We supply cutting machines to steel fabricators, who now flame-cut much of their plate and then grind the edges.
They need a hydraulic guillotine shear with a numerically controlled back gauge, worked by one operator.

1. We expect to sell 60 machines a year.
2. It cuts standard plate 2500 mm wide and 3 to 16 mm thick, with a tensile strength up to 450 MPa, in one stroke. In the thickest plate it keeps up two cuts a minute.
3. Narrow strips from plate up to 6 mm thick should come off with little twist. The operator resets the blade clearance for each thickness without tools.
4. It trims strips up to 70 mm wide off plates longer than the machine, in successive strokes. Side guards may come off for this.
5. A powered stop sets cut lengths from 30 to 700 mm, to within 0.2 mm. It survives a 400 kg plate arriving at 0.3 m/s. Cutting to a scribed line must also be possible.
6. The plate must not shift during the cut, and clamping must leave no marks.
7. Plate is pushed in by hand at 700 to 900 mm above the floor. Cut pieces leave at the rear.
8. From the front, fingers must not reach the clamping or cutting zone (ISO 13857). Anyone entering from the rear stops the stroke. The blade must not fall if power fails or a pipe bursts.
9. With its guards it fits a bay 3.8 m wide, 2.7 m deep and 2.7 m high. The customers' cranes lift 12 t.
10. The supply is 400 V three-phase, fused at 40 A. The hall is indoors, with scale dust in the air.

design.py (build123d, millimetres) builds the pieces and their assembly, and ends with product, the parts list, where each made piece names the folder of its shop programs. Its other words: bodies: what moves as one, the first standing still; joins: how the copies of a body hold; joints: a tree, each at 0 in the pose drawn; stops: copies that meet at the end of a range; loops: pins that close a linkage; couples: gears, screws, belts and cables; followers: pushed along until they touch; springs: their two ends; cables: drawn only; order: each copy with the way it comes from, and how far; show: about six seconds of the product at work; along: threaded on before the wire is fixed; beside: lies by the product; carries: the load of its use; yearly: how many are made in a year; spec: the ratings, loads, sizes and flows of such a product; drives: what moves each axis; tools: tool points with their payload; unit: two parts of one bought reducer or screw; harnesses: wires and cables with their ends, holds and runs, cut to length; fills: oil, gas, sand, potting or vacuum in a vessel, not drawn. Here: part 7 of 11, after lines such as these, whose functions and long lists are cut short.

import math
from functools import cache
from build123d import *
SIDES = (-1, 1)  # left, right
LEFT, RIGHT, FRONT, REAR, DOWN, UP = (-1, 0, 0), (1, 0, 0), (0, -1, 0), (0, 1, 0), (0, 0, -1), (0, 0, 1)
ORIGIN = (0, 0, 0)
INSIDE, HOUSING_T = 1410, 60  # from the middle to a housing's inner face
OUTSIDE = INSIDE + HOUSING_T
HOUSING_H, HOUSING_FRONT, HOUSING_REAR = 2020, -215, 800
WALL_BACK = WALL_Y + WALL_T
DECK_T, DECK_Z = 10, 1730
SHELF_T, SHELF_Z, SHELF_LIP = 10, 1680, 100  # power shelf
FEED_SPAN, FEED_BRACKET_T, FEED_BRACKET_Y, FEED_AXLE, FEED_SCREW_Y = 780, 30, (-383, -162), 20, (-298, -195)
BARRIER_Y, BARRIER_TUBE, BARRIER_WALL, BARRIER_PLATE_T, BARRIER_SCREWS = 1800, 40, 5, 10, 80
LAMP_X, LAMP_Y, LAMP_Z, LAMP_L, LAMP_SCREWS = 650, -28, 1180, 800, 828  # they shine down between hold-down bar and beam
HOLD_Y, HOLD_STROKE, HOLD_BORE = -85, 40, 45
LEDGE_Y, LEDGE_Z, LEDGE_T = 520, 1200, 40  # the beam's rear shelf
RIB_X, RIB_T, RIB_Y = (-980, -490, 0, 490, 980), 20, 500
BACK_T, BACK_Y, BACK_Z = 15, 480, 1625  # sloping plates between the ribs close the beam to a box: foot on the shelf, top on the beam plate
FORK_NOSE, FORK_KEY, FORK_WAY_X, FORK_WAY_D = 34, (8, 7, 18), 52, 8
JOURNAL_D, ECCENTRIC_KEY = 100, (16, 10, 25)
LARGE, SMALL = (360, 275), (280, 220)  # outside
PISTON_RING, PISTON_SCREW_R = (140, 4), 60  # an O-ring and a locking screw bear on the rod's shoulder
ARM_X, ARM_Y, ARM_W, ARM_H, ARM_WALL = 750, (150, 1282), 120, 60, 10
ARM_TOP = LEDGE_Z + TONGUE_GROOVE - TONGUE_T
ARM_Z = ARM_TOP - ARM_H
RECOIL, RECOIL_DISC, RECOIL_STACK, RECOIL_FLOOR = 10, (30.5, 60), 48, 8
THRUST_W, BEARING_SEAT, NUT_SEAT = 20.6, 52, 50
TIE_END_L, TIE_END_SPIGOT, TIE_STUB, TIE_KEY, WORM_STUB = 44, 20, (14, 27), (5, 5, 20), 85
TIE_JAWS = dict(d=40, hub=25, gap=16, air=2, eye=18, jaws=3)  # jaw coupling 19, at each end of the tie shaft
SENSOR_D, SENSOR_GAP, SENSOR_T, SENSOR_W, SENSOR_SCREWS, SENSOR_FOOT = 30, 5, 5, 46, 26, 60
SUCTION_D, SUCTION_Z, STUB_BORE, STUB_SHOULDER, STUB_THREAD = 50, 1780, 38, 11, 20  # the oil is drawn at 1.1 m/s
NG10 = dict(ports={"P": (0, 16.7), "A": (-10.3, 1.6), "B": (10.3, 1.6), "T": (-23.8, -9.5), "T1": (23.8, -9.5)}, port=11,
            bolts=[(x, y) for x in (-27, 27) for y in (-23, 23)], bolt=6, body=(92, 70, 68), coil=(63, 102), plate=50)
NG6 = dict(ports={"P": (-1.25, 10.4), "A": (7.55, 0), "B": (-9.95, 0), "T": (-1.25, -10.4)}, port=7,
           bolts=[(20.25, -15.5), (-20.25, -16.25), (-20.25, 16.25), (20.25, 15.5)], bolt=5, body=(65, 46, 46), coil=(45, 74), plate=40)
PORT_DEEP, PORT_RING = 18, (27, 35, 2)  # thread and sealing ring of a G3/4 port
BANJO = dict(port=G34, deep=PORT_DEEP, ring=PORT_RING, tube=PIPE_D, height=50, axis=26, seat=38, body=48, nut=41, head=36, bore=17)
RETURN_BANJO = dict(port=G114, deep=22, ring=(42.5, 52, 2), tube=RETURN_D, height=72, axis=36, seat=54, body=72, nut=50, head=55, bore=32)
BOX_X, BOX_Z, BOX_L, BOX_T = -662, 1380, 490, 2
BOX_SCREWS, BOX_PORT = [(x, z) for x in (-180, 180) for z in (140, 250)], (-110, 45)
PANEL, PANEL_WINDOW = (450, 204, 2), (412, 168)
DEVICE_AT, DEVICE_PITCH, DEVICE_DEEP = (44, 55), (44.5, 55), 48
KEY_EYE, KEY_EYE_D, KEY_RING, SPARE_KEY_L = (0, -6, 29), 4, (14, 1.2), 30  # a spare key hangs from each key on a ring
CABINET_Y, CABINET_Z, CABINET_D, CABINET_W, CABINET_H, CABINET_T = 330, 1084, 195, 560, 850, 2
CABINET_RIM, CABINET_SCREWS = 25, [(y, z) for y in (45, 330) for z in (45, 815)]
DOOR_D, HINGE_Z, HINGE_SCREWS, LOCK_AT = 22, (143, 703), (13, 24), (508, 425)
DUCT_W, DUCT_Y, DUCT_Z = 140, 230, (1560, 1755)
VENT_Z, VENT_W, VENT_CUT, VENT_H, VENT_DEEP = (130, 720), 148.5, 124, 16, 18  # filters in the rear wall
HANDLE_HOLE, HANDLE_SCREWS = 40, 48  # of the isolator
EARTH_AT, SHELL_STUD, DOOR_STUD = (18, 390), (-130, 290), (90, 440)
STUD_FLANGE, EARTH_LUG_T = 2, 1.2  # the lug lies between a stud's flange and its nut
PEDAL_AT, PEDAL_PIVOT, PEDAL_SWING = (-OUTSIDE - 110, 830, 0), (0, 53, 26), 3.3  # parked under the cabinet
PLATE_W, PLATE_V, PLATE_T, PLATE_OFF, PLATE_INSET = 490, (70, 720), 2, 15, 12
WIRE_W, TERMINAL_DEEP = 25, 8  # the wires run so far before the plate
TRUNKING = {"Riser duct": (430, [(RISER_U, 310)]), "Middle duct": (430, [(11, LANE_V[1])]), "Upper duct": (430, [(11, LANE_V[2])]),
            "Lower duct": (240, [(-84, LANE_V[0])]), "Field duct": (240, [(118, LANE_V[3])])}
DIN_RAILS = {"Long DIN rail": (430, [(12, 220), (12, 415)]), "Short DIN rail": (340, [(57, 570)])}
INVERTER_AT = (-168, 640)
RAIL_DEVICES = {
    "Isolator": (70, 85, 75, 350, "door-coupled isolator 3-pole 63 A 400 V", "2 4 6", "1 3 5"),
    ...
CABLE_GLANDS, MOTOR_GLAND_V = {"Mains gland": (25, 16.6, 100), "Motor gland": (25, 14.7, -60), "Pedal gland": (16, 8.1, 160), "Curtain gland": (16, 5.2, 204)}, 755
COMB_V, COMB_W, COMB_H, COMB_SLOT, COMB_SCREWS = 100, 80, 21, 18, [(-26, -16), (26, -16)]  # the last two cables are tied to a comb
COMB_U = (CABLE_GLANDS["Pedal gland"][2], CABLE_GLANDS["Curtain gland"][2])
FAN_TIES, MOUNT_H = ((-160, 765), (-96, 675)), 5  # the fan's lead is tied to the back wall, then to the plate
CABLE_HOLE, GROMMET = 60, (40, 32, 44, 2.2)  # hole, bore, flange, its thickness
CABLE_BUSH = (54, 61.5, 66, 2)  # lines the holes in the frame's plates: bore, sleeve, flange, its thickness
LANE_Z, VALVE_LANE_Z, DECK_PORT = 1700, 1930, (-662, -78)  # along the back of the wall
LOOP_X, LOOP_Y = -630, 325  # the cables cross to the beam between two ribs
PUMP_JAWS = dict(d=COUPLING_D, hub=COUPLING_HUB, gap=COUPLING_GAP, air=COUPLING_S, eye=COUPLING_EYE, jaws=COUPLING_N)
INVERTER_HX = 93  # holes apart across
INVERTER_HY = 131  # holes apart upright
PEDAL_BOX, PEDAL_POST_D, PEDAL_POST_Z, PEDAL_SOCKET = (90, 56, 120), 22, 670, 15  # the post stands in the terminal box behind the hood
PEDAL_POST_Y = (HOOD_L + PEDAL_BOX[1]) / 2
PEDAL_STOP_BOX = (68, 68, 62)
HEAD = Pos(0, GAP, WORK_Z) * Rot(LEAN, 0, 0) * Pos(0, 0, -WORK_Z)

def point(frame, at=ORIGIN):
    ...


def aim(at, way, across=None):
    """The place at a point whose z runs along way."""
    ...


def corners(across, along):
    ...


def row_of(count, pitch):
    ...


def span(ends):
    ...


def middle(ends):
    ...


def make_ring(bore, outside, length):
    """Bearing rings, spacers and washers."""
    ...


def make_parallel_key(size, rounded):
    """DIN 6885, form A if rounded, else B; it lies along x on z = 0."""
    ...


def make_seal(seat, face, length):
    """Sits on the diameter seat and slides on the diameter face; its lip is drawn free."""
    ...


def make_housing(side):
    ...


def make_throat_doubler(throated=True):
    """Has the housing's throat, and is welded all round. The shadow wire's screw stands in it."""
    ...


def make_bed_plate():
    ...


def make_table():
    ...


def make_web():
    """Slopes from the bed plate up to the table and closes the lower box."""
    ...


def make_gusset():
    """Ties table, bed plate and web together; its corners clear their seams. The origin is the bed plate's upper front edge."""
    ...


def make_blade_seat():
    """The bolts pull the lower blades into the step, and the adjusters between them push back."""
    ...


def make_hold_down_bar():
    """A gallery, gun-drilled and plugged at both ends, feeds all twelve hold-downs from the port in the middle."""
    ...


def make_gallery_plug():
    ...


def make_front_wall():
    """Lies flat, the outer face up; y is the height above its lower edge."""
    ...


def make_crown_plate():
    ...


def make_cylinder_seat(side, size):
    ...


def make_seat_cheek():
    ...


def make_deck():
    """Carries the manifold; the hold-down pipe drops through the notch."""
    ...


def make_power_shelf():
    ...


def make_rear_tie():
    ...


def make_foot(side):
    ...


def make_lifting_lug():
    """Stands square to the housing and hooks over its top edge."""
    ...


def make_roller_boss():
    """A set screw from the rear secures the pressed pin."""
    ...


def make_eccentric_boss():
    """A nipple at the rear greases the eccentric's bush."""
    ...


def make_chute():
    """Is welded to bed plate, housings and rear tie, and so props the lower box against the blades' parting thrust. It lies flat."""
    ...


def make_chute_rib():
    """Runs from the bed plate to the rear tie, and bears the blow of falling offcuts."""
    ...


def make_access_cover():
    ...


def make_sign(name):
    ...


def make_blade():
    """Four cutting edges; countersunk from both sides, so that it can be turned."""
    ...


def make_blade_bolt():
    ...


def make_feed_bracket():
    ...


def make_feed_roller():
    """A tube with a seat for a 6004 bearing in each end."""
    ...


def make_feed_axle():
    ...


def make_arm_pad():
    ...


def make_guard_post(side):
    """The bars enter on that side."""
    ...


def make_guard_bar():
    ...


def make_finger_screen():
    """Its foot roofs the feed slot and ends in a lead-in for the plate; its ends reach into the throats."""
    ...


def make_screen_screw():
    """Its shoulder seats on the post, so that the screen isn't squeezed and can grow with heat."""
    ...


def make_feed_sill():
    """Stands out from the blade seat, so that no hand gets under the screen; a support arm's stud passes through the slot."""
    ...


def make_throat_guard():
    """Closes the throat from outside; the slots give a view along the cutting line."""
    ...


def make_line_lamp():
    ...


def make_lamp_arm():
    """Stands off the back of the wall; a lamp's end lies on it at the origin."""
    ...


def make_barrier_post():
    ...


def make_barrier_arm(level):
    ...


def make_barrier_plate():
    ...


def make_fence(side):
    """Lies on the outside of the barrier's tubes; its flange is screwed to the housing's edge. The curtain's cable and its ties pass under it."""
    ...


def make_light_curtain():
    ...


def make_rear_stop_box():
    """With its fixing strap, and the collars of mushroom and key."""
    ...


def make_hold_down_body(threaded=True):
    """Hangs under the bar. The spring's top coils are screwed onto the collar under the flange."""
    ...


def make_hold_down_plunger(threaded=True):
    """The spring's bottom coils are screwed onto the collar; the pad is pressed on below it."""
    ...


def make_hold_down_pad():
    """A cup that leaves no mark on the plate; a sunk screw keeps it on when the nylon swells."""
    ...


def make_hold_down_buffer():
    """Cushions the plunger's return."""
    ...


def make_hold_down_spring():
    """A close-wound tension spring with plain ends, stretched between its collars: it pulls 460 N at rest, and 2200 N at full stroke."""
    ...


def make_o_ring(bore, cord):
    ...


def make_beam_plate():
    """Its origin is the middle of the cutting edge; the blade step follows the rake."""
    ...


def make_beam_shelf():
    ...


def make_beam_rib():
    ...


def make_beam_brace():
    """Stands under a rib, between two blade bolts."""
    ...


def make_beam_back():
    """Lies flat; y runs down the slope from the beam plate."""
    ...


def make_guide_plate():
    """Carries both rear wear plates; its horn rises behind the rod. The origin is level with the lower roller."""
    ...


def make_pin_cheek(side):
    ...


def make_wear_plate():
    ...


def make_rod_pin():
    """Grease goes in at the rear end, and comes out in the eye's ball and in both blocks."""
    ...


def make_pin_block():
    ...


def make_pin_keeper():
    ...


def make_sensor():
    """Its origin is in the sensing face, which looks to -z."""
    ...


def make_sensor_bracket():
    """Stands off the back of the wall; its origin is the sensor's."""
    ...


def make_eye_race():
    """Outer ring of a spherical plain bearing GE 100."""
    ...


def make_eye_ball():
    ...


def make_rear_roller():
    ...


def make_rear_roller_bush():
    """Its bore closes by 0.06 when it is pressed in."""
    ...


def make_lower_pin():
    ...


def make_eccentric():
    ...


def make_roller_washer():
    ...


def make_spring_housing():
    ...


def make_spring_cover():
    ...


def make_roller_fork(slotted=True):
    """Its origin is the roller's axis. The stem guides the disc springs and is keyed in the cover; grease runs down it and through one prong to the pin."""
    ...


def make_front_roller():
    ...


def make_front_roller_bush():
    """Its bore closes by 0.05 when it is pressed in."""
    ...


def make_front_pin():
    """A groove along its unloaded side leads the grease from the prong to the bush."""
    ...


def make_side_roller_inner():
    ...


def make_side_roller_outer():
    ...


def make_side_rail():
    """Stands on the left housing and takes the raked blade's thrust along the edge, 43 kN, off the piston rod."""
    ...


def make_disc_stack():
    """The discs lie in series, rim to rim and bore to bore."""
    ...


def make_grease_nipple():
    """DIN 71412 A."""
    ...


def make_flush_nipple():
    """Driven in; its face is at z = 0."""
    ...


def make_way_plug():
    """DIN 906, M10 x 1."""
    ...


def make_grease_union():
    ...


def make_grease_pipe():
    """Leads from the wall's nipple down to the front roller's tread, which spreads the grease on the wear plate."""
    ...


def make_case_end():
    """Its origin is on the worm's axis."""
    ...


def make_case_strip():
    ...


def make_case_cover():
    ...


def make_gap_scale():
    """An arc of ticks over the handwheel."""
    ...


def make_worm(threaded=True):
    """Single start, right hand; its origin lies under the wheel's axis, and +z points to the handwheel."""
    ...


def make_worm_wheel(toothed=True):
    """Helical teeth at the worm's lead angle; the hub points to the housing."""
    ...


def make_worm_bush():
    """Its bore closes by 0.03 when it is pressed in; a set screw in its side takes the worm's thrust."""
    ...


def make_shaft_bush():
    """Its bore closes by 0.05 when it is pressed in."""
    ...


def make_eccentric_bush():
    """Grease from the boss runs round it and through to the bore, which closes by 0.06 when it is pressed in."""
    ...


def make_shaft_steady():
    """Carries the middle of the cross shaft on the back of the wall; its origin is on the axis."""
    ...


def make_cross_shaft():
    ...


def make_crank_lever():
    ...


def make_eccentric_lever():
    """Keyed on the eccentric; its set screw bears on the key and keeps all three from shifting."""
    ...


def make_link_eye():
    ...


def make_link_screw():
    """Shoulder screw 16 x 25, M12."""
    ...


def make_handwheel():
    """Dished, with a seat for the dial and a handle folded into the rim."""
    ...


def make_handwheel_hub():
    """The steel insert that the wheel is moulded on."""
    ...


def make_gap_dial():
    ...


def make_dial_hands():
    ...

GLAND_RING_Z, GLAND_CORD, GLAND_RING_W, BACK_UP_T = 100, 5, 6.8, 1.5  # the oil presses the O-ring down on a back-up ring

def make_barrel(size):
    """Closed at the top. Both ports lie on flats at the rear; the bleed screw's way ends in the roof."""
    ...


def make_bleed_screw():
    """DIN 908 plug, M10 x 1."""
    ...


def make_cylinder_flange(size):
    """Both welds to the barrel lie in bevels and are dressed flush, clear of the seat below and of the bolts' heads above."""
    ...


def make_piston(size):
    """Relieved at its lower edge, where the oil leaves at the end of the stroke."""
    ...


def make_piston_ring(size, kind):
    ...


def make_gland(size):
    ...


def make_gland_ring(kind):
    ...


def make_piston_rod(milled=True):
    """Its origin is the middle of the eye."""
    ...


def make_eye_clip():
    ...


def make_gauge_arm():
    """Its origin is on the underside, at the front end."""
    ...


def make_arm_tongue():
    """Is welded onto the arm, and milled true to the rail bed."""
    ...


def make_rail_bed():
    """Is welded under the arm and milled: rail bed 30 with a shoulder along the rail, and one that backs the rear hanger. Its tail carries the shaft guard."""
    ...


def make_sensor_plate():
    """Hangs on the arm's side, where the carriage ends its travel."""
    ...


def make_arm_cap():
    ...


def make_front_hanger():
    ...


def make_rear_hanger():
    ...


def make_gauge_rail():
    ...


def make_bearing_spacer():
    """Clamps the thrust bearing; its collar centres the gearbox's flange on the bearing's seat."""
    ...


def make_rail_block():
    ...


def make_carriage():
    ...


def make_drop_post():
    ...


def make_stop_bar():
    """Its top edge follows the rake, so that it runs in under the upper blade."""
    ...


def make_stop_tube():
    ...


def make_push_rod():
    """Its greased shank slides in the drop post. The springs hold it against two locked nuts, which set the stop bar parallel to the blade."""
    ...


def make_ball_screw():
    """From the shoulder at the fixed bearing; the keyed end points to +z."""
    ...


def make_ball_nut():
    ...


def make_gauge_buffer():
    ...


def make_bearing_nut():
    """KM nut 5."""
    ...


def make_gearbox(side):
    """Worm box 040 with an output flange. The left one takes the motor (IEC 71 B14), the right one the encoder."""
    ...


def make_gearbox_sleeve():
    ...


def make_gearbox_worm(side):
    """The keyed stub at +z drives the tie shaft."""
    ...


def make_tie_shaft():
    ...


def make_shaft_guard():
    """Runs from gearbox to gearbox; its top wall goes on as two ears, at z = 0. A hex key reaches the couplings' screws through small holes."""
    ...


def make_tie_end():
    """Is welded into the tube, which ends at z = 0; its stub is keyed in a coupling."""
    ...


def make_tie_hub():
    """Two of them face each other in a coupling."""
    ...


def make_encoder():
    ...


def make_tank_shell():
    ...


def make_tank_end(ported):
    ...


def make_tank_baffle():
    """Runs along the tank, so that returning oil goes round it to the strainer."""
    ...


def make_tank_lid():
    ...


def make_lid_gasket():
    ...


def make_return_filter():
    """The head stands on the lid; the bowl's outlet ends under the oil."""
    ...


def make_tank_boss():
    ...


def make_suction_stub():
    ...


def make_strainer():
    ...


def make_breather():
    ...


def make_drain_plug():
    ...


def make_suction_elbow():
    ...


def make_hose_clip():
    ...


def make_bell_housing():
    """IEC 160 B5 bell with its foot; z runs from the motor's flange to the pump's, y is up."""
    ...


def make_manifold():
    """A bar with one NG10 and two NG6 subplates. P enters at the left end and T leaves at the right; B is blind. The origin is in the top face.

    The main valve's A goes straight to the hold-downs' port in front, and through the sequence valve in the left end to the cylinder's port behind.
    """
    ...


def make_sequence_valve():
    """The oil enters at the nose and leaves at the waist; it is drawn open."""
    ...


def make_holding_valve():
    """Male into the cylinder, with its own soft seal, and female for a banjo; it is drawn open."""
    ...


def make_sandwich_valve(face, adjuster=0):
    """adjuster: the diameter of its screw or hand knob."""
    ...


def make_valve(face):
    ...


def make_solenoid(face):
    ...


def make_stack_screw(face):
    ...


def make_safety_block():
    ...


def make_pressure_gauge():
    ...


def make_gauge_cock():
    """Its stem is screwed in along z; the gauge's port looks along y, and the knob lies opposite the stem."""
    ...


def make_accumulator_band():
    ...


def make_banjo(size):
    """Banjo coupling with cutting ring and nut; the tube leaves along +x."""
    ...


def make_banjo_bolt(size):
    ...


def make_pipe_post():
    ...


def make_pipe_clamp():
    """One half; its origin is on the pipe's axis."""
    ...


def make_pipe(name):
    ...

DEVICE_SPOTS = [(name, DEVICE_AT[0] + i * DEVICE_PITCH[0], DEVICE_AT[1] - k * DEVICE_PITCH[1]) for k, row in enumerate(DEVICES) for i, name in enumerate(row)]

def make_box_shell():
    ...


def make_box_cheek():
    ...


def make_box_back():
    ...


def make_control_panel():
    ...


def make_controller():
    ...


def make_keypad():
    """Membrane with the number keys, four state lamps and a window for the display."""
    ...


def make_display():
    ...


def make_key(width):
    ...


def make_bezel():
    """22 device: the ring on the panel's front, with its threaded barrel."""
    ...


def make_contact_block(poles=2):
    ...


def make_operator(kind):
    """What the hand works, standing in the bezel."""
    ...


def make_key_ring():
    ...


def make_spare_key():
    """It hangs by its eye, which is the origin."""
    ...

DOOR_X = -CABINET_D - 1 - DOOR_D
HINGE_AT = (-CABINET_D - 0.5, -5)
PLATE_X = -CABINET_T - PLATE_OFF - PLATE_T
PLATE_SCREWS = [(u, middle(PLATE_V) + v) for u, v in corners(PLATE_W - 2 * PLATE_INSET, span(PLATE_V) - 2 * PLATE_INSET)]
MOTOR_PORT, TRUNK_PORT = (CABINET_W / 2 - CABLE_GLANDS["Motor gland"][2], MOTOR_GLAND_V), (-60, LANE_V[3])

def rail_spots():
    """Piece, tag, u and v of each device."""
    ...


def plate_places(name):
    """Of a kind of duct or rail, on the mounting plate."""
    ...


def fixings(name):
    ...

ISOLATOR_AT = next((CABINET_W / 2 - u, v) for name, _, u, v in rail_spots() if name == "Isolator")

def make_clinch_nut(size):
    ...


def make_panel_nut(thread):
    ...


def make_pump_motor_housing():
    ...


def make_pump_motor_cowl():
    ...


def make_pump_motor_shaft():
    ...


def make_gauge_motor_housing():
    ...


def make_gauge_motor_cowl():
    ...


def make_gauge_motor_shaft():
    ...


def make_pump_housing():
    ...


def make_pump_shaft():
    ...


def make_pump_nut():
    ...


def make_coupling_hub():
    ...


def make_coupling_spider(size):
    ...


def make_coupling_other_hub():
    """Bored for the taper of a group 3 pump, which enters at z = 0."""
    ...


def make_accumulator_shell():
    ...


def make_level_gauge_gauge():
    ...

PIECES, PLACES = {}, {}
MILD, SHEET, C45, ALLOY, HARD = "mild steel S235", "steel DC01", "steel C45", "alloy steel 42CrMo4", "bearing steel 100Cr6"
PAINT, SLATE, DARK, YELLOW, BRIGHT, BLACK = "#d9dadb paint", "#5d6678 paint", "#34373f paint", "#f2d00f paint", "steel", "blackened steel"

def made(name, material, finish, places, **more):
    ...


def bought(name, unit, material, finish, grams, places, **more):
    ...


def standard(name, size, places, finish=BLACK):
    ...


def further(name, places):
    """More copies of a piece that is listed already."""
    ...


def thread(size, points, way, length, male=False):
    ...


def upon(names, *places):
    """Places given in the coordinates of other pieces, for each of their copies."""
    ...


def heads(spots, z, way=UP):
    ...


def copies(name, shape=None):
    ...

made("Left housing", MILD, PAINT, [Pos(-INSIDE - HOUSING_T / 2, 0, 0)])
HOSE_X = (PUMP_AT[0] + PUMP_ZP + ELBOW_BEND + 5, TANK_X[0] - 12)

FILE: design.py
# Each kind of device: what is bought, and its operators with their finishes
DEVICE_KINDS = {
    "Button": ("industrial push button 22 mm, momentary, flush", {"Green button": "#12a594 plastic", "Red button": "red plastic", "Black button": "black plastic"}),
    "Selector": ("selector switch 22 mm, two positions", {"Selector knob": "black plastic"}),
    "Key": ("key selector switch 22 mm, two positions", {"Key barrel": "chrome"}),
    "Stop": ("emergency stop 22 mm, head 40, twist release, 2 NC", {"Stop mushroom": "red plastic"}),
    "Lamp": ("signal lamp 22 mm, 24 V", {"Lamp lens": "white plastic"}),
}
for kind, (unit, operators) in DEVICE_KINDS.items():
    spots = upon("Control panel", *[Pos(x, y, PANEL[2]) for name, x, y in DEVICE_SPOTS if name in operators])
    bought(f"{kind} bezel", unit, "zinc", "chrome", 12, spots, threads=thread((22, 1.5), [(0, 0, -1)], DOWN, 13, True))
    bought(f"{kind} contacts", unit, "PA6", "black plastic", 22, upon(f"{kind} bezel", Pos(0, 0, -PANEL[2])), threads=thread((22, 1.5), [ORIGIN], DOWN, 13))
    for operator, finish in operators.items():
        bought(operator, unit, "PA6", finish, 4, upon("Control panel", *[Pos(x, y, PANEL[2] + 3) * Rot(0, 0, 45 * (kind == "Selector") * (1 if x == DEVICE_AT[0] else -1))
                                                                        for name, x, y in DEVICE_SPOTS if name == operator]))
RING_DROP = (KEY_RING[0] + KEY_EYE_D - KEY_RING[1]) / 2 - 0.1
bought("Key ring", "split key ring 15 x 1.2", "spring steel", "nickel", 0.5, [Pos(point(key, KEY_EYE)) * aim((0, 0, -RING_DROP), FRONT) for key in PLACES["Key barrel"]])
bought("Spare key", "second key of a key switch 22 mm", "brass", "nickel", 5, [Pos(point(ring)) * Pos(0, 0, -RING_DROP) for ring in PLACES["Key ring"]])

# ---- Cabinet and pedal
HINGE, LOCK, HANDLE = "cabinet leaf hinge 42 x 42, 180 degrees", "quarter-turn cabinet lock with wing knob", "isolator door handle 66 x 66, lockable"
PEDAL = "hooded foot switch 10 A 250 V, with an emergency stop, 2 NC, on its carrying post"
CABINET = Pos(-OUTSIDE, CABINET_Y, CABINET_Z)
PLATE = CABINET * aim((PLATE_X, CABINET_W / 2, 0), LEFT, FRONT)
made("Cabinet shell", SHEET, SLATE, [CABINET])
made("Cabinet floor", SHEET, SLATE, [CABINET * Pos(0, CABINET_W / 2, 0)])
made("Cabinet roof", SHEET, SLATE, upon("Cabinet floor", aim((0, 0, CABINET_H), DOWN)))
standard("Cabinet screw", "ISO4762 M10x20", [CABINET * aim((-CABINET_T, y, z), LEFT) for y, z in CABINET_SCREWS])
made("Cable duct", SHEET, PAINT, [Pos(-OUTSIDE, CABINET_Y, DUCT_Z[0])])
made("Duct end", SHEET, PAINT, [Pos(-OUTSIDE, DUCT_Y, DUCT_Z[0])])
made("Cabinet door", SHEET, SLATE, [CABINET * Pos(DOOR_X, 0, 0)])
bought("Hinge fixed leaf", HINGE, "zinc", "chrome", 35, [CABINET * Pos(*HINGE_AT, z) for z in HINGE_Z])
bought("Hinge door leaf", HINGE, "zinc", "chrome", 30, upon("Hinge fixed leaf"))
standard("Hinge screw", "ISO10642 M5x10", [place for side in SIDES for place in upon("Hinge fixed leaf", *[aim((side * HINGE_SCREWS[0], 0, z), FRONT) for z in row_of(2, HINGE_SCREWS[1])])], "zinc steel")
standard("Hinge nut", "CLINCH M5", upon("Hinge screw", aim((0, 0, HINGE_AT[1] - CABINET_T), DOWN)), "zinc steel")
bought("Door seal", "self-adhesive EPDM foam strip 15 x 6", "foam", "black rubber", 35, upon("Cabinet door", aim((CABINET_T, CABINET_W / 2, CABINET_H / 2), RIGHT)))
VENT, FILTER_FAN = "snap-in cabinet vent with filter mat, cut-out 124, IP54", "snap-in cabinet filter fan 24 V 5 W, 55 m3/h, cut-out 124, IP54"
for grille, unit, vent_z in zip(("Vent", "Fan"), (VENT, FILTER_FAN), VENT_Z):
    bought(f"{grille} grille", unit, "ABS V0", "light grey plastic", 170, [CABINET * aim((-CABINET_D / 2, CABINET_W, vent_z), REAR, LEFT)])
    bought(f"{grille} mat", unit, "felt", "white felt", 6, upon(f"{grille} grille"))
bought("Fan", FILTER_FAN, "PBT-GF30 V0", "black plastic", 170, upon("Fan grille"))
bought("Grommet", "rubber grommet for a 40 mm hole, 40 x 32, 2 mm panel", "rubber", "black rubber", 7,
       [CABINET * aim((PLATE_X - WIRE_W, CABINET_T, TRUNK_PORT[1]), REAR), *upon("Box back", Pos(*BOX_PORT, BOX_T))], flexible=True)
bought("Earth stud", "weld stud M6 x 16, ISO 13918 PT, steel 4.8, copper plated", MILD, "copper", 3,
       [CABINET * aim((SHELL_STUD[0], CABINET_T, SHELL_STUD[1]), REAR), CABINET * aim((DOOR_X + CABINET_T, *DOOR_STUD), RIGHT)], threads=thread(6, [(0, 0, STUD_FLANGE)], UP, 14, True))
standard("Earth nut", "ISO4032 M6", upon("Earth stud", Pos(0, 0, STUD_FLANGE + EARTH_LUG_T)), "zinc steel")
standard("Earth screw", "ISO4762 M8x16", [CABINET * aim((-CABINET_T, *EARTH_AT), LEFT)], "zinc steel")
bought("Lock body", LOCK, "zinc", "chrome", 40, [CABINET * aim((DOOR_X, *LOCK_AT), LEFT)], threads=thread((22, 1.5), [ORIGIN], DOWN, 25, True))
bought("Lock spindle", LOCK, "zinc", "black plastic", 35, upon("Lock body"))
bought("Lock tongue", LOCK, "steel", "zinc steel", 28, upon("Lock body", Pos(0, 0, -25.2)))
bought("Isolator plate", HANDLE, "PA6", "yellow plastic", 45, [CABINET * aim((DOOR_X, *ISOLATOR_AT), LEFT)])
bought("Isolator handle", HANDLE, "PA6", "red plastic", 30, upon("Isolator plate", Pos(0, 0, 8)))
standard("Handle screw", "ISO7380 M4x12", upon("Isolator plate", *heads(corners(HANDLE_SCREWS, HANDLE_SCREWS), 8)), "zinc steel")
further("Panel nut", upon("Isolator plate", *heads(corners(HANDLE_SCREWS, HANDLE_SCREWS), -CABINET_T, DOWN)))
bought("Door nut", "panel nut M22 x 1.5", "brass", "nickel", 10, upon("Lock body", aim((0, 0, -CABINET_T), DOWN)), threads=thread((22, 1.5), [ORIGIN], UP, 5))
for gland, (gland_d, _, gland_u) in CABLE_GLANDS.items():
    seat = aim((gland_u, MOTOR_GLAND_V, PLATE_X), DOWN) if gland == "Motor gland" else aim((gland_u, 0, WIRE_W), FRONT)
    bought(gland, f"cable gland M{gland_d} x 1.5", "PA6", "black plastic", gland_d - 9, [PLATE * seat], threads=thread((gland_d, 1.5), [ORIGIN], DOWN, 10, True))
for nut, gland_d in (("Large lock nut", 25), ("Small lock nut", 16)):
    bought(nut, f"lock nut M{gland_d} x 1.5", "PA6", "black plastic", 1.5, upon([name for name in CABLE_GLANDS if CABLE_GLANDS[name][0] == gland_d], aim((0, 0, -CABINET_T), DOWN)),
           threads=thread((gland_d, 1.5), [ORIGIN], UP, 5))
made("Plate post", MILD, SLATE, [PLATE * Pos(u, v, -PLATE_T - PLATE_OFF) for u, v in PLATE_SCREWS])
made("Mounting plate", "galvanised steel DX51D", "zinc steel", [PLATE])
standard("Plate screw", "ISO7380 M6x12", upon("Mounting plate", *heads(PLATE_SCREWS, 0)), "zinc steel")
made("Tie comb", "galvanised steel DX51D", "zinc steel", [PLATE * Pos(middle(COMB_U), COMB_V)])
bought("Tie mount", "self-adhesive cable tie mount 20 x 20", "PA6", "white plastic", 1,
       [PLATE * Pos(*FAN_TIES[0], -PLATE_T - PLATE_OFF), PLATE * Pos(FAN_TIES[1]) * Rot(0, 0, -90)])
for rail, (rail_l, _) in DIN_RAILS.items():
    bought(rail, f"DIN rail 35 x 7.5, {rail_l} long", "steel", "zinc steel", 0.35 * rail_l, upon("Mounting plate", *plate_places(rail)))
standard("DIN rail screw", "ISO7380 M4x8", [place for rail in DIN_RAILS for place in upon(rail, *heads(fixings(rail), 1))], "zinc steel")
for duct, (duct_l, _) in TRUNKING.items():
    bought(duct, f"slotted wiring duct 40 x 60, {duct_l} long", "PVC", "grey plastic", 0.25 * duct_l, upon("Mounting plate", *plate_places(duct)))
for lid, ducts in (("Long duct lid", list(TRUNKING)[:3]), ("Short duct lid", list(TRUNKING)[3:])):
    bought(lid, f"lid for wiring duct 40, {TRUNKING[ducts[0]][0]} long", "PVC", "grey plastic", 0.1 * TRUNKING[ducts[0]][0], upon(ducts), flexible=True)
standard("Duct screw", "ISO7380 M4x8", [place for duct in TRUNKING for place in upon(duct, *heads(fixings(duct), 2))], "zinc steel")
further("Duct screw", upon("Tie comb", *heads(COMB_SCREWS, PLATE_T)))
DEVICE_FINISHES = {"Power supply": "aluminium", "Safety relay": "yellow plastic", "Contactor": "dark grey plastic", "Valve relay": "blue plastic", "Earth terminals": "green plastic",
                   "Branch earth terminals": "green plastic"}
for device, (*_, grams, unit, _, _) in RAIL_DEVICES.items():
    bought(device, unit, "PA6", DEVICE_FINISHES.get(device, "light grey plastic"), grams, [PLATE * Pos(u, v) for name, _, u, v in rail_spots() if name == device])
INVERTER = "frequency inverter 0.75 kW, 400 V, 2.3 A, 105 x 143 x 158"
bought("Inverter sink", INVERTER, "aluminium", "aluminium", 585, [PLATE * Pos(INVERTER_AT)])
bought("Inverter housing", INVERTER, "PC-ABS V0", "dark grey plastic", 715, upon("Inverter sink"))
standard("Inverter screw", "ISO4762 M4x10", upon("Inverter sink", *heads(corners(INVERTER_HX, INVERTER_HY), 3)), "zinc steel")
bought("Pedal base", PEDAL, "aluminium", "orange paint", 1400, [Pos(PEDAL_AT)])
bought("Pedal treadle", PEDAL, "ABS", "black plastic", 56, upon("Pedal base"))
bought("Pedal post", PEDAL, "steel", "chrome", 570, upon("Pedal base", Pos(0, PEDAL_POST_Y, PEDAL_BOX[2] - PEDAL_SOCKET)))
bought("Pedal stop box", PEDAL, "ABS", "orange plastic", 130, upon("Pedal base", Pos(0, PEDAL_POST_Y, PEDAL_POST_Z)))
bought("Pedal mushroom", PEDAL, "PA6", "red plastic", 12, upon("Pedal stop box", Pos(0, 0, PEDAL_STOP_BOX[2] + 3)))
PEDAL_PARTS = [name for name, piece in PIECES.items() if piece.get("bought") == PEDAL]


# ---- Tie bridges; each way lists the copy that they are welded to and their places, as the cables run
def ties(host, frame, out, along, *spots):
    return [(host, frame * aim(at, out, along)) for at in spots]


def wall_ties(along, xs, zs):
    return ties("Front wall-1", HEAD, REAR, along, *[(x, WALL_BACK, z) for x in xs for z in zs])


DROP_X, BOX_DROP_X, SHELF_TOP = LAMP_X + LAMP_L / 2 - 40, BOX_X + BOX_PORT[0], LEDGE_Z + LEDGE_T
TIES = {
    "entry": ties("Left housing-1", HEAD, RIGHT, FRONT, (-INSIDE, 80, LANE_Z)) + wall_ties(RIGHT, [-1270, -1140], [LANE_Z]),
    "left": wall_ties(RIGHT, [-1020, -890], [LANE_Z]),
    "box": wall_ties(DOWN, [BOX_DROP_X], [1590, 1520]),
    "middle": wall_ties(RIGHT, [-590, -280, 0], [LANE_Z]),
    "right": wall_ties(RIGHT, [300, 600, 900], [LANE_Z]),
    "left lamp": wall_ties(DOWN, [-DROP_X], [1590, 1280]),
    "right lamp": wall_ties(DOWN, [DROP_X], [1590, 1280]),
    "valves": wall_ties(RIGHT, [-480, -345, -210, -75, 60], [VALVE_LANE_Z]),
    "deck": ties("Deck-1", HEAD, DOWN, REAR, (LOOP_X + 110, 40, DECK_Z - DECK_T)) + ties("Deck-1", HEAD, DOWN, LEFT, (LOOP_X, LOOP_Y, DECK_Z - DECK_T)),
    "beam": ties("Beam back-1", PLACES["Beam back"][0], UP, RIGHT, (LOOP_X - middle(RIB_X), 320, BACK_T))
    + ties("Beam back-1", PLACES["Beam back"][0], UP, REAR, (LOOP_X + 70 - middle(RIB_X), 450, BACK_T)),
    "left arm": ties("Gauge arm-1", HEAD, UP, REAR, *[(-ARM_X, y, ARM_TOP) for y in (750, 1050)]),
    "front sensor": ties("Gauge arm-1", HEAD, RIGHT, FRONT, (ARM_W / 2 - ARM_X, 380, ARM_Z + ARM_H / 2)),
    "encoder": ties("Beam shelf-1", HEAD, REAR, RIGHT, *[(x, LEDGE_Y, LEDGE_Z + LEDGE_T / 2) for x in range(-435, ARM_X, 275)])
    + ties("Gauge arm-2", HEAD, UP, REAR, (ARM_X, 620, ARM_TOP), (ARM_X + 30, 950, ARM_TOP)) + ties("Gauge arm-2", HEAD, RIGHT, REAR, (ARM_X + ARM_W / 2, 1260, ARM_Z + ARM_H / 2)),
    "sender": wall_ties(RIGHT, [1270], [LANE_Z]) + ties("Right housing-1", HEAD, LEFT, REAR, (INSIDE, 80, LANE_Z))
    + ties("Right housing-1", Pos(), LEFT, DOWN, *[(INSIDE, 250, z) for z in (1500, 1350, 1200)], (INSIDE, 330, 850))
    + ties("Right housing-1", Pos(), LEFT, REAR, (INSIDE, 600, 640)) + ties("Right housing-1", Pos(), LEFT, DOWN, (INSIDE, HOUSING_REAR - 30, 560)),
    "floor": ties("Left housing-1", Pos(), LEFT, DOWN, *[(-OUTSIDE, CABINET_Y + CABINET_W / 2 - middle(COMB_U), z) for z in (880, 560)]),
    "receiver": ties("Left housing-1", Pos(), LEFT, REAR, (-OUTSIDE, HOUSING_REAR - 130, 250)),
    "rear box": ties("Barrier post-1", Pos(), REAR, DOWN, *[(-INSIDE - HOUSING_T / 2, BARRIER_Y + BARRIER_TUBE / 2, z) for z in (820, 500)]),
    "motor": ties("Power shelf-1", Pos(), UP, RIGHT, *[(x, 850, SHELF_Z) for x in (-1100, -980, -860, -740)]),
    "mains": ties("Left housing-1", Pos(), LEFT, DOWN, *[(-OUTSIDE, CABINET_Y + CABINET_W / 2 - CABLE_GLANDS["Mains gland"][2], z) for z in (800, 420)]),
}
made("Tie bridge", MILD, PAINT, [place for way in TIES.values() for _, place in way])
BUSHED_HOLES = [*[("Left housing-1", CABINET * aim((x, *port), way)) for x, port, way in ((0, TRUNK_PORT, LEFT), (HOUSING_T, TRUNK_PORT, RIGHT), (HOUSING_T, MOTOR_PORT, RIGHT))],
                ("Deck-1", HEAD * Pos(*DECK_PORT, DECK_Z)), ("Front wall-1", HEAD * aim((BOX_DROP_X, WALL_BACK, BOX_Z + BOX_PORT[1]), REAR))]
bought("Cable bush", f"push-in rubber grommet for a {CABLE_HOLE} mm hole, bore {CABLE_BUSH[0]}", "rubber NBR", "black rubber", 10, [place for _, place in BUSHED_HOLES])

# Like standard parts are one line of the parts list, whatever their uses
ALIKE = {
    "Blade bolt": ["Lower blade bolt", "Upper blade bolt"], "Blade washer": ["Lower blade washer", "Upper blade washer"], "M16 nut": ["Lower blade nut", "Upper blade nut", "Link nut"],
    "Grease nipple": ["Wall nipple", "Pin nipple", "Roller nipple", "Gear nipple", "Shaft nipple"], "Sealing ring": ["Banjo ring", "Drain ring"],
    "Sensor nut": ["Beam sensor nut", "Gauge sensor nut"], "End sensor": ["Beam sensor", "Gauge sensor"],
    "M6 nut": ["Wire nut", "Earth nut"], "M24 nut": ["Adjuster nut", "Push nut"], "M8 set screw": ["Axle screw", "Coupling screw"], "M10 set screw": ["Lever screw", "Piston screw", "Bush screw"],
    "M4 button screw": ["Duct screw", "Panel screw", "DIN rail screw"], "M5 button screw": ["Curtain screw", "Rear box screw", "Shaft guard screw"], "Long M6 button screw": ["Case screw", "Lid screw"],
    "M6 button screw": ["Cover plate screw", "Lamp screw", "Box screw", "Pad screw", "Plate screw"], "M8 hex screw": ["Gearbox screw", "Fence screw"],
    "M4 cap screw": ["Inverter screw", "Encoder screw"], "M6 cap screw": ["Beam sensor screw", "Gauge sensor screw"], "M8 cap screw": ["Rail screw", "Nut screw"],
    "Short M10 cap screw": ["Wear plate screw", "Band screw", "Cabinet screw"], "M10 cap screw": ["Guard screw", "Barrier screw", "Roller screw", "Filter screw"],
    "Long M10 cap screw": ["Hanger screw", "Manifold screw"], "M12 cap screw": ["Housing screw", "Arm screw", "Bell screw"], "Long M12 cap screw": ["Bracket screw", "Steady screw"],
}
LISTED_AS = {use: (kind, len(upon(uses[:k]))) for kind, uses in ALIKE.items() for k, use in enumerate(uses)}  # its line, and the copies before it there
for kind, uses in ALIKE.items():
    PIECES[kind], PLACES[kind] = [PIECES.pop(use) for use in uses][0], upon(uses)


if __name__ == "__main__":
    assembly = Compound(children=[
        *copies("Left housing", make_housing(-1)),  # Left housing
        *copies("Right housing", make_housing(1)),  # Right housing
        *copies("Throat doubler", make_throat_doubler()),  # Throat doubler
        *copies("Bed plate", make_bed_plate()),  # Bed plate
        *copies("Table", make_table()),  # Table
        *copies("Web", make_web()),  # Web
        *copies("Gusset", make_gusset()),  # Gusset
        *copies("Blade seat", make_blade_seat()),  # Blade seat
        *copies("Hold down bar", make_hold_down_bar()),  # Hold down bar
        *copies("Gallery plug", make_gallery_plug()),  # Gallery plug
        *copies("Front wall", make_front_wall()),  # Front wall
        *copies("Crown plate", make_crown_plate()),  # Crown plate
        *copies("Left cylinder seat", make_cylinder_seat(-1, LARGE)),  # Left cylinder seat
        *copies("Right cylinder seat", make_cylinder_seat(1, SMALL)),  # Right cylinder seat
        *copies("Seat cheek", make_seat_cheek()),  # Seat cheek
        *copies("Deck", make_deck()),  # Deck
        *copies("Power shelf", make_power_shelf()),  # Power shelf
        *copies("Rear tie", make_rear_tie()),  # Rear tie
        *copies("Left foot", make_foot(-1)),  # Left foot

        *copies("Right foot", make_foot(1)),  # Right foot
        *copies("Levelling screw"),  # Levelling screw
        *copies("Lifting lug", make_lifting_lug()),  # Lifting lug
        *copies("Roller boss", make_roller_boss()),  # Roller boss
        *copies("Eccentric boss", make_eccentric_boss()),  # Eccentric boss
        *copies("Chute rib", make_chute_rib()),  # Chute rib
        *copies("Chute", make_chute()),  # Chute
        *copies("Access cover", make_access_cover()),  # Access cover
        *copies("M6 button screw"),  # M6 button screw
        *copies("Caution plate", make_sign("Caution plate")),  # Caution plate
        *copies("Warning plate", make_sign("Warning plate")),  # Warning plate
        *copies("Sign screw"),  # Sign screw
        *copies("Lower blade", make_blade()),  # Lower blade
        *copies("Blade bolt", make_blade_bolt()),  # Blade bolt
        *copies("Blade washer"),  # Blade washer
        *copies("M16 nut"),  # M16 nut
        *copies("Blade adjuster"),  # Blade adjuster
        *copies("M24 nut"),  # M24 nut
        *copies("Feed bracket", make_feed_bracket()),  # Feed bracket
        *copies("Long M12 cap screw"),  # Long M12 cap screw
        *copies("Feed roller", make_feed_roller()),  # Feed roller
        *copies("Feed axle", make_feed_axle()),  # Feed axle
        *copies("Feed bearing outer", make_ring(27.2, 42, 12)),  # Feed bearing outer
        *copies("Feed bearing inner", make_ring(FEED_AXLE, 27, 12)),  # Feed bearing inner
        *copies("Feed shim", make_ring(FEED_AXLE + 0.1, 28, 1)),  # Feed shim
        *copies("M8 set screw"),  # M8 set screw
        *copies("Arm pad", make_arm_pad()),  # Arm pad
        *copies("Arm stud"),  # Arm stud
        *copies("Left guard post", make_guard_post(1)),  # Left guard post
        *copies("Right guard post", make_guard_post(-1)),  # Right guard post
        *copies("Guard bar", make_guard_bar()),  # Guard bar
        *copies("Finger screen", make_finger_screen()),  # Finger screen
        *copies("Screen screw", make_screen_screw()),  # Screen screw
        *copies("Feed sill", make_feed_sill()),  # Feed sill
        *copies("M10 cap screw"),  # M10 cap screw
        *copies("Throat guard", make_throat_guard()),  # Throat guard
        *copies("Wire screw"),  # Wire screw
        *copies("M6 nut"),  # M6 nut
        *copies("Line lamp", make_line_lamp()),  # Line lamp
        *copies("Lamp arm", make_lamp_arm()),  # Lamp arm
        *copies("Barrier plate", make_barrier_plate()),  # Barrier plate
        *copies("Lower barrier arm", make_barrier_arm(0)),  # Lower barrier arm
        *copies("Upper barrier arm", make_barrier_arm(1)),  # Upper barrier arm
        *copies("Barrier post", make_barrier_post()),  # Barrier post
        *copies("Left fence", make_fence(-1)),  # Left fence
        *copies("Right fence", make_fence(1)),  # Right fence
        *copies("Light curtain", make_light_curtain()),  # Light curtain
        *copies("M5 button screw"),  # M5 button screw
        *copies("Rear stop box", make_rear_stop_box()),  # Rear stop box
        *copies("Rear mushroom", make_operator("mushroom")),  # Rear mushroom
        *copies("Rear reset key", make_operator("key")),  # Rear reset key
        *copies("Hold down body", make_hold_down_body()),  # Hold down body
        *copies("Hold down plunger", make_hold_down_plunger()),  # Hold down plunger
        *copies("Hold down pad", make_hold_down_pad()),  # Hold down pad
        *copies("Hold down buffer", make_hold_down_buffer()),  # Hold down buffer
        *copies("Hold down spring", make_hold_down_spring()),  # Hold down spring
        *copies("Hold down seal", make_seal(HOLD_BORE - 7, HOLD_BORE, 6)),  # Hold down seal
        *copies("Hold down O ring", make_o_ring(14, 2.5)),  # Hold down O ring
        *copies("Hold down screw"),  # Hold down screw
        *copies("Beam plate", make_beam_plate()),  # Beam plate
        *copies("Beam shelf", make_beam_shelf()),  # Beam shelf
        *copies("Beam rib", make_beam_rib()),  # Beam rib
        *copies("Beam brace", make_beam_brace()),  # Beam brace
        *copies("Beam back", make_beam_back()),  # Beam back
        *copies("Guide plate", make_guide_plate()),  # Guide plate
        *copies("Left pin cheek", make_pin_cheek(-1)),  # Left pin cheek
        *copies("Right pin cheek", make_pin_cheek(1)),  # Right pin cheek
        *copies("Wear plate", make_wear_plate()),  # Wear plate
        *copies("Short M10 cap screw"),  # Short M10 cap screw
        *copies("Upper blade", make_blade()),  # Upper blade
        *copies("Rod pin", make_rod_pin()),  # Rod pin
        *copies("Pin block", make_pin_block()),  # Pin block
        *copies("Pin keeper", make_pin_keeper()),  # Pin keeper
        *copies("Keeper screw"),  # Keeper screw
        *copies("Eye race", make_eye_race()),  # Eye race
        *copies("Eye ball", make_eye_ball()),  # Eye ball
        *copies("Lower pin", make_lower_pin()),  # Lower pin
        *copies("Eccentric", make_eccentric()),  # Eccentric
        *copies("Eccentric bush", make_eccentric_bush()),  # Eccentric bush
        *copies("Rear roller", make_rear_roller()),  # Rear roller
        *copies("Rear roller bush", make_rear_roller_bush()),  # Rear roller bush
        *copies("Roller washer", make_roller_washer()),  # Roller washer
        *copies("Boss screw"),  # Boss screw
        *copies("Spring housing", make_spring_housing()),  # Spring housing
        *copies("M12 cap screw"),  # M12 cap screw
        *copies("Spring cover", make_spring_cover()),  # Spring cover
        *copies("Cover screw"),  # Cover screw
        *copies("Roller fork", make_roller_fork()),  # Roller fork
        *copies("Front roller", make_front_roller()),  # Front roller
        *copies("Front roller bush", make_front_roller_bush()),  # Front roller bush
        *copies("Front pin", make_front_pin()),  # Front pin
        *copies("Disc spring stack", make_disc_stack()),  # Disc spring stack
        *copies("Fork key", make_parallel_key(FORK_KEY, True)),  # Fork key
        *copies("Fork nipple", make_flush_nipple()),  # Fork nipple
        *copies("Fork plug", make_way_plug()),  # Fork plug
        *copies("Grease nipple", make_grease_nipple()),  # Grease nipple
        *copies("Grease union", make_grease_union()),  # Grease union
        *copies("Grease pipe", make_grease_pipe()),  # Grease pipe
        *copies("Side roller inner", make_side_roller_inner()),  # Side roller inner
        *copies("Side roller outer", make_side_roller_outer()),  # Side roller outer
        *copies("Side roller pin"),  # Side roller pin
        *copies("Side rail", make_side_rail()),  # Side rail
        *copies("Side rail screw"),  # Side rail screw
        *copies("Case end", make_case_end()),  # Case end
        *copies("Case strip", make_case_strip()),  # Case strip
        *copies("Case cover", make_case_cover()),  # Case cover
        *copies("Long M6 button screw"),  # Long M6 button screw
        *copies("Gap scale", make_gap_scale()),  # Gap scale
        *copies("Worm", make_worm()),  # Worm
        *copies("Worm bush", make_worm_bush()),  # Worm bush
        *copies("Worm wheel", make_worm_wheel()),  # Worm wheel
        *copies("Wheel pin"),  # Wheel pin
        *copies("Stop pin"),  # Stop pin
        *copies("Cross shaft", make_cross_shaft()),  # Cross shaft
        *copies("Shaft steady", make_shaft_steady()),  # Shaft steady
        *copies("Shaft bush", make_shaft_bush()),  # Shaft bush
        *copies("Crank lever", make_crank_lever()),  # Crank lever
        *copies("Crank pin"),  # Crank pin
        *copies("Eccentric lever", make_eccentric_lever()),  # Eccentric lever
        *copies("Eccentric key", make_parallel_key(ECCENTRIC_KEY, False)),  # Eccentric key
        *copies("M10 set screw"),  # M10 set screw
        *copies("Link eye", make_link_eye()),  # Link eye
        *copies("Link rod"),  # Link rod
        *copies("Link screw", make_link_screw()),  # Link screw
        *copies("Handwheel", make_handwheel()),  # Handwheel
        *copies("Handwheel hub", make_handwheel_hub()),  # Handwheel hub
        *copies("Handwheel pin"),  # Handwheel pin
        *copies("Gap dial", make_gap_dial()),  # Gap dial
        *copies("Dial screw"),  # Dial screw
        *copies("Dial hands", make_dial_hands()),  # Dial hands
        *copies("Piston rod", make_piston_rod()),  # Piston rod
        *copies("Eye clip", make_eye_clip()),  # Eye clip
        *copies("Large barrel", make_barrel(LARGE)),  # Large barrel
        *copies("Small barrel", make_barrel(SMALL)),  # Small barrel
        *copies("Large flange", make_cylinder_flange(LARGE)),  # Large flange
        *copies("Small flange", make_cylinder_flange(SMALL)),  # Small flange
        *copies("Large piston", make_piston(LARGE)),  # Large piston
        *copies("Small piston", make_piston(SMALL)),  # Small piston
        *copies("Large gland", make_gland(LARGE)),  # Large gland
        *copies("Small gland", make_gland(SMALL)),  # Small gland
        *copies("Large piston seal", make_piston_ring(LARGE, "seal")),  # Large piston seal
        *copies("Small piston seal", make_piston_ring(SMALL, "seal")),  # Small piston seal
        *copies("Large piston strip", make_piston_ring(LARGE, "strip")),  # Large piston strip
        *copies("Small piston strip", make_piston_ring(SMALL, "strip")),  # Small piston strip
        *copies("Large gland O ring", make_o_ring(LARGE[1] - 9, GLAND_CORD)),  # Large gland O ring
        *copies("Small gland O ring", make_o_ring(SMALL[1] - 9, GLAND_CORD)),  # Small gland O ring
        *copies("Large back up ring", make_ring(LARGE[1] - 8, LARGE[1], BACK_UP_T)),  # Large back up ring
        *copies("Small back up ring", make_ring(SMALL[1] - 8, SMALL[1], BACK_UP_T)),  # Small back up ring
        *copies("Large gland screw"),  # Large gland screw
        *copies("Small gland screw"),  # Small gland screw
        *copies("Rod seal", make_gland_ring("seal")),  # Rod seal
        *copies("Rod strip", make_gland_ring("strip")),  # Rod strip
        *copies("Rod wiper", make_gland_ring("wiper")),  # Rod wiper
        *copies("Cylinder bolt"),  # Cylinder bolt
        *copies("Piston O ring", make_o_ring(*PISTON_RING)),  # Piston O ring
        *copies("Bleed ring", make_ring(10.2, 13.9, 1)),  # Bleed ring
        *copies("Bleed screw", make_bleed_screw()),  # Bleed screw
        *copies("Gauge arm", make_gauge_arm()),  # Gauge arm
        *copies("Arm cap", make_arm_cap()),  # Arm cap
        *copies("Arm tongue", make_arm_tongue()),  # Arm tongue
        *copies("Rail bed", make_rail_bed()),  # Rail bed
        *copies("Gauge rail", make_gauge_rail()),  # Gauge rail
        *copies("M8 cap screw"),  # M8 cap screw
        *copies("Rail block", make_rail_block()),  # Rail block
        *copies("Carriage", make_carriage()),  # Carriage
        *copies("Carriage screw"),  # Carriage screw
        *copies("Drop post", make_drop_post()),  # Drop post
        *copies("Stop bar", make_stop_bar()),  # Stop bar
        *copies("Stop tube", make_stop_tube()),  # Stop tube
        *copies("Push rod", make_push_rod()),  # Push rod
        *copies("Recoil spring stack", make_ring(*RECOIL_DISC, RECOIL_STACK)),  # Recoil spring stack
        *copies("Front hanger", make_front_hanger()),  # Front hanger
        *copies("Rear hanger", make_rear_hanger()),  # Rear hanger
        *copies("Long M10 cap screw"),  # Long M10 cap screw
        *copies("Ball screw", make_ball_screw()),  # Ball screw
        *copies("Ball nut", make_ball_nut()),  # Ball nut
        *copies("Gauge buffer", make_gauge_buffer()),  # Gauge buffer
        *copies("Tail bearing outer", make_ring(33.8, 52, 15)),  # Tail bearing outer
        *copies("Tail bearing inner", make_ring(25, 33.6, 15)),  # Tail bearing inner
        *copies("Thrust bearing outer", make_ring(36.2, 52, THRUST_W)),  # Thrust bearing outer
        *copies("Thrust bearing inner", make_ring(25, 36, THRUST_W)),  # Thrust bearing inner
        *copies("Bearing nut", make_bearing_nut()),  # Bearing nut
        *copies("Bearing spacer", make_bearing_spacer()),  # Bearing spacer
        *copies("Left gearbox", make_gearbox(-1)),  # Left gearbox
        *copies("Right gearbox", make_gearbox(1)),  # Right gearbox
        *copies("Gearbox sleeve", make_gearbox_sleeve()),  # Gearbox sleeve
        *copies("Left gearbox worm", make_gearbox_worm(-1)),  # Left gearbox worm
        *copies("Right gearbox worm", make_gearbox_worm(1)),  # Right gearbox worm
        *copies("M8 hex screw"),  # M8 hex screw
        *copies("Tie shaft", make_tie_shaft()),  # Tie shaft
        *copies("Shaft guard", make_shaft_guard()),  # Shaft guard
        *copies("Tie end", make_tie_end()),  # Tie end
        *copies("Tie key", make_parallel_key(TIE_KEY, True)),  # Tie key
        *copies("Tie spider", make_coupling_spider(TIE_JAWS)),  # Tie spider
        *copies("Tie hub", make_tie_hub()),  # Tie hub
        *copies("Tie hub screw"),  # Tie hub screw
        *copies("Gauge motor housing", make_gauge_motor_housing()),  # Gauge motor housing
        *copies("Gauge motor cowl", make_gauge_motor_cowl()),  # Gauge motor cowl
        *copies("Gauge motor shaft", make_gauge_motor_shaft()),  # Gauge motor shaft
        *copies("Gauge motor screw"),  # Gauge motor screw
        *copies("Encoder", make_encoder()),  # Encoder
        *copies("Sensor bracket", make_sensor_bracket()),  # Sensor bracket
        *copies("Sensor plate", make_sensor_plate()),  # Sensor plate
        *copies("End sensor", make_sensor()),  # End sensor
        *copies("Sensor nut", make_panel_nut(SENSOR_D)),  # Sensor nut
        *copies("M6 cap screw"),  # M6 cap screw
        *copies("Tank shell", make_tank_shell()),  # Tank shell
        *copies("Tank port end", make_tank_end(True)),  # Tank port end
        *copies("Tank end", make_tank_end(False)),  # Tank end
        *copies("Tank baffle", make_tank_baffle()),  # Tank baffle
        *copies("Tank boss", make_tank_boss()),  # Tank boss
        *copies("Suction stub", make_suction_stub()),  # Suction stub
        *copies("Lid gasket", make_lid_gasket()),  # Lid gasket
        *copies("Tank lid", make_tank_lid()),  # Tank lid
        *copies("Lid nut", make_clinch_nut(6)),  # Lid nut
        *copies("Strainer", make_strainer()),  # Strainer
        *copies("Breather", make_breather()),  # Breather
        *copies("Drain plug", make_drain_plug()),  # Drain plug
        *copies("Return filter", make_return_filter()),  # Return filter
        *copies("Filter nut"),  # Filter nut
        *copies("Level gauge", make_level_gauge_gauge()),  # Level gauge
        *copies("Power unit nut"),  # Power unit nut
        *copies("Pump housing", make_pump_housing()),  # Pump housing
        *copies("Pump shaft", make_pump_shaft()),  # Pump shaft
        *copies("Pump nut", make_pump_nut()),  # Pump nut
        *copies("Bell housing", make_bell_housing()),  # Bell housing
        *copies("Pump screw"),  # Pump screw
        *copies("Pump motor housing", make_pump_motor_housing()),  # Pump motor housing
        *copies("Pump motor cowl", make_pump_motor_cowl()),  # Pump motor cowl
        *copies("Pump motor shaft", make_pump_motor_shaft()),  # Pump motor shaft
        *copies("Pump motor screw"),  # Pump motor screw
        *copies("Coupling hub", make_coupling_hub()),  # Coupling hub
        *copies("Coupling spider", make_coupling_spider(PUMP_JAWS)),  # Coupling spider
        *copies("Coupling other hub", make_coupling_other_hub()),  # Coupling other hub
        *copies("Suction elbow", make_suction_elbow()),  # Suction elbow
        *copies("Suction hose", make_ring(SUCTION_D, SUCTION_D + 10, span(HOSE_X))),  # Suction hose
        *copies("Hose clip", make_hose_clip()),  # Hose clip
        *copies("Manifold", make_manifold()),  # Manifold
        *copies("Sequence valve", make_sequence_valve()),  # Sequence valve
        *copies("Holding valve", make_holding_valve()),  # Holding valve
        *copies("Main relief valve", make_sandwich_valve(NG10, 12)),  # Main relief valve
        *copies("Setting relief valve", make_sandwich_valve(NG10, 12)),  # Setting relief valve
        *copies("Link relief valve", make_sandwich_valve(NG6, 12)),  # Link relief valve
        *copies("Rake throttle", make_sandwich_valve(NG6, 12)),  # Rake throttle
        *copies("Return relief valve", make_sandwich_valve(NG6, 12)),  # Return relief valve
        *copies("Dump valve", make_sandwich_valve(NG6, 36)),  # Dump valve
        *copies("Check valve", make_sandwich_valve(NG6)),  # Check valve
        *copies("Main valve", make_valve(NG10)),  # Main valve
        *copies("Setting valve", make_valve(NG6)),  # Setting valve
        *copies("Main solenoid", make_solenoid(NG10)),  # Main solenoid
        *copies("Setting solenoid", make_solenoid(NG6)),  # Setting solenoid
        *copies("Main valve screw", make_stack_screw(NG10)),  # Main valve screw
        *copies("Setting valve screw", make_stack_screw(NG6)),  # Setting valve screw
        *copies("Accumulator", make_accumulator_shell()),  # Accumulator
        *copies("Safety block", make_safety_block()),  # Safety block
        *copies("Gauge cock", make_gauge_cock()),  # Gauge cock
        *copies("Pump gauge", make_pressure_gauge()),  # Pump gauge
        *copies("Pressure gauge", make_pressure_gauge()),  # Pressure gauge
        *copies("Accumulator band", make_accumulator_band()),  # Accumulator band
        *copies("Pump pipe", make_pipe("Pump pipe")),  # Pump pipe
        *copies("Return pipe", make_pipe("Return pipe")),  # Return pipe
        *copies("Clamp pipe", make_pipe("Clamp pipe")),  # Clamp pipe
        *copies("Left link pipe", make_pipe("Left link pipe")),  # Left link pipe
        *copies("Charge pipe", make_pipe("Charge pipe")),  # Charge pipe
        *copies("Lift pipe", make_pipe("Lift pipe")),  # Lift pipe
        *copies("Right link pipe", make_pipe("Right link pipe")),  # Right link pipe
        *copies("Cutting pipe", make_pipe("Cutting pipe")),  # Cutting pipe
        *copies("Banjo", make_banjo(BANJO)),  # Banjo
        *copies("Banjo bolt", make_banjo_bolt(BANJO)),  # Banjo bolt
        *copies("Sealing ring", make_ring(*PORT_RING)),  # Sealing ring
        *copies("Return banjo", make_banjo(RETURN_BANJO)),  # Return banjo
        *copies("Return banjo bolt", make_banjo_bolt(RETURN_BANJO)),  # Return banjo bolt
        *copies("Return banjo ring", make_ring(*RETURN_BANJO["ring"])),  # Return banjo ring
        *copies("Pipe post", make_pipe_post()),  # Pipe post
        *copies("Pipe clamp", make_pipe_clamp()),  # Pipe clamp
        *copies("Pipe clamp screw"),  # Pipe clamp screw
        *copies("Box shell", make_box_shell()),  # Box shell
        *copies("Box cheek", make_box_cheek()),  # Box cheek
        *copies("Box back", make_box_back()),  # Box back
        *copies("Control panel", make_control_panel()),  # Control panel
        *copies("Panel nut", make_clinch_nut(4)),  # Panel nut
        *copies("Controller", make_controller()),  # Controller
        *copies("Controller nut"),  # Controller nut
        *copies("Keypad", make_keypad()),  # Keypad
        *copies("Display", make_display()),  # Display
        *copies("Arrow key", make_key(15)),  # Arrow key
        *copies("Stop key", make_key(22)),  # Stop key
        *copies("Run key", make_key(22)),  # Run key
        *copies("Button bezel", make_bezel()),  # Button bezel
        *copies("Selector bezel", make_bezel()),  # Selector bezel
        *copies("Key bezel", make_bezel()),  # Key bezel
        *copies("Stop bezel", make_bezel()),  # Stop bezel
        *copies("Lamp bezel", make_bezel()),  # Lamp bezel
        *copies("Button contacts", make_contact_block()),  # Button contacts
        *copies("Selector contacts", make_contact_block()),  # Selector contacts
        *copies("Key contacts", make_contact_block()),  # Key contacts
        *copies("Stop contacts", make_contact_block(4)),  # Stop contacts
        *copies("Lamp contacts", make_contact_block()),  # Lamp contacts
        *copies("Green button", make_operator("button")),  # Green button
        *copies("Red button", make_operator("button")),  # Red button
        *copies("Black button", make_operator("button")),  # Black button
        *copies("Selector knob", make_operator("knob")),  # Selector knob
        *copies("Key barrel", make_operator("key")),  # Key barrel
        *copies("Key ring", make_key_ring()),  # Key ring
        *copies("Spare key", make_spare_key()),  # Spare key
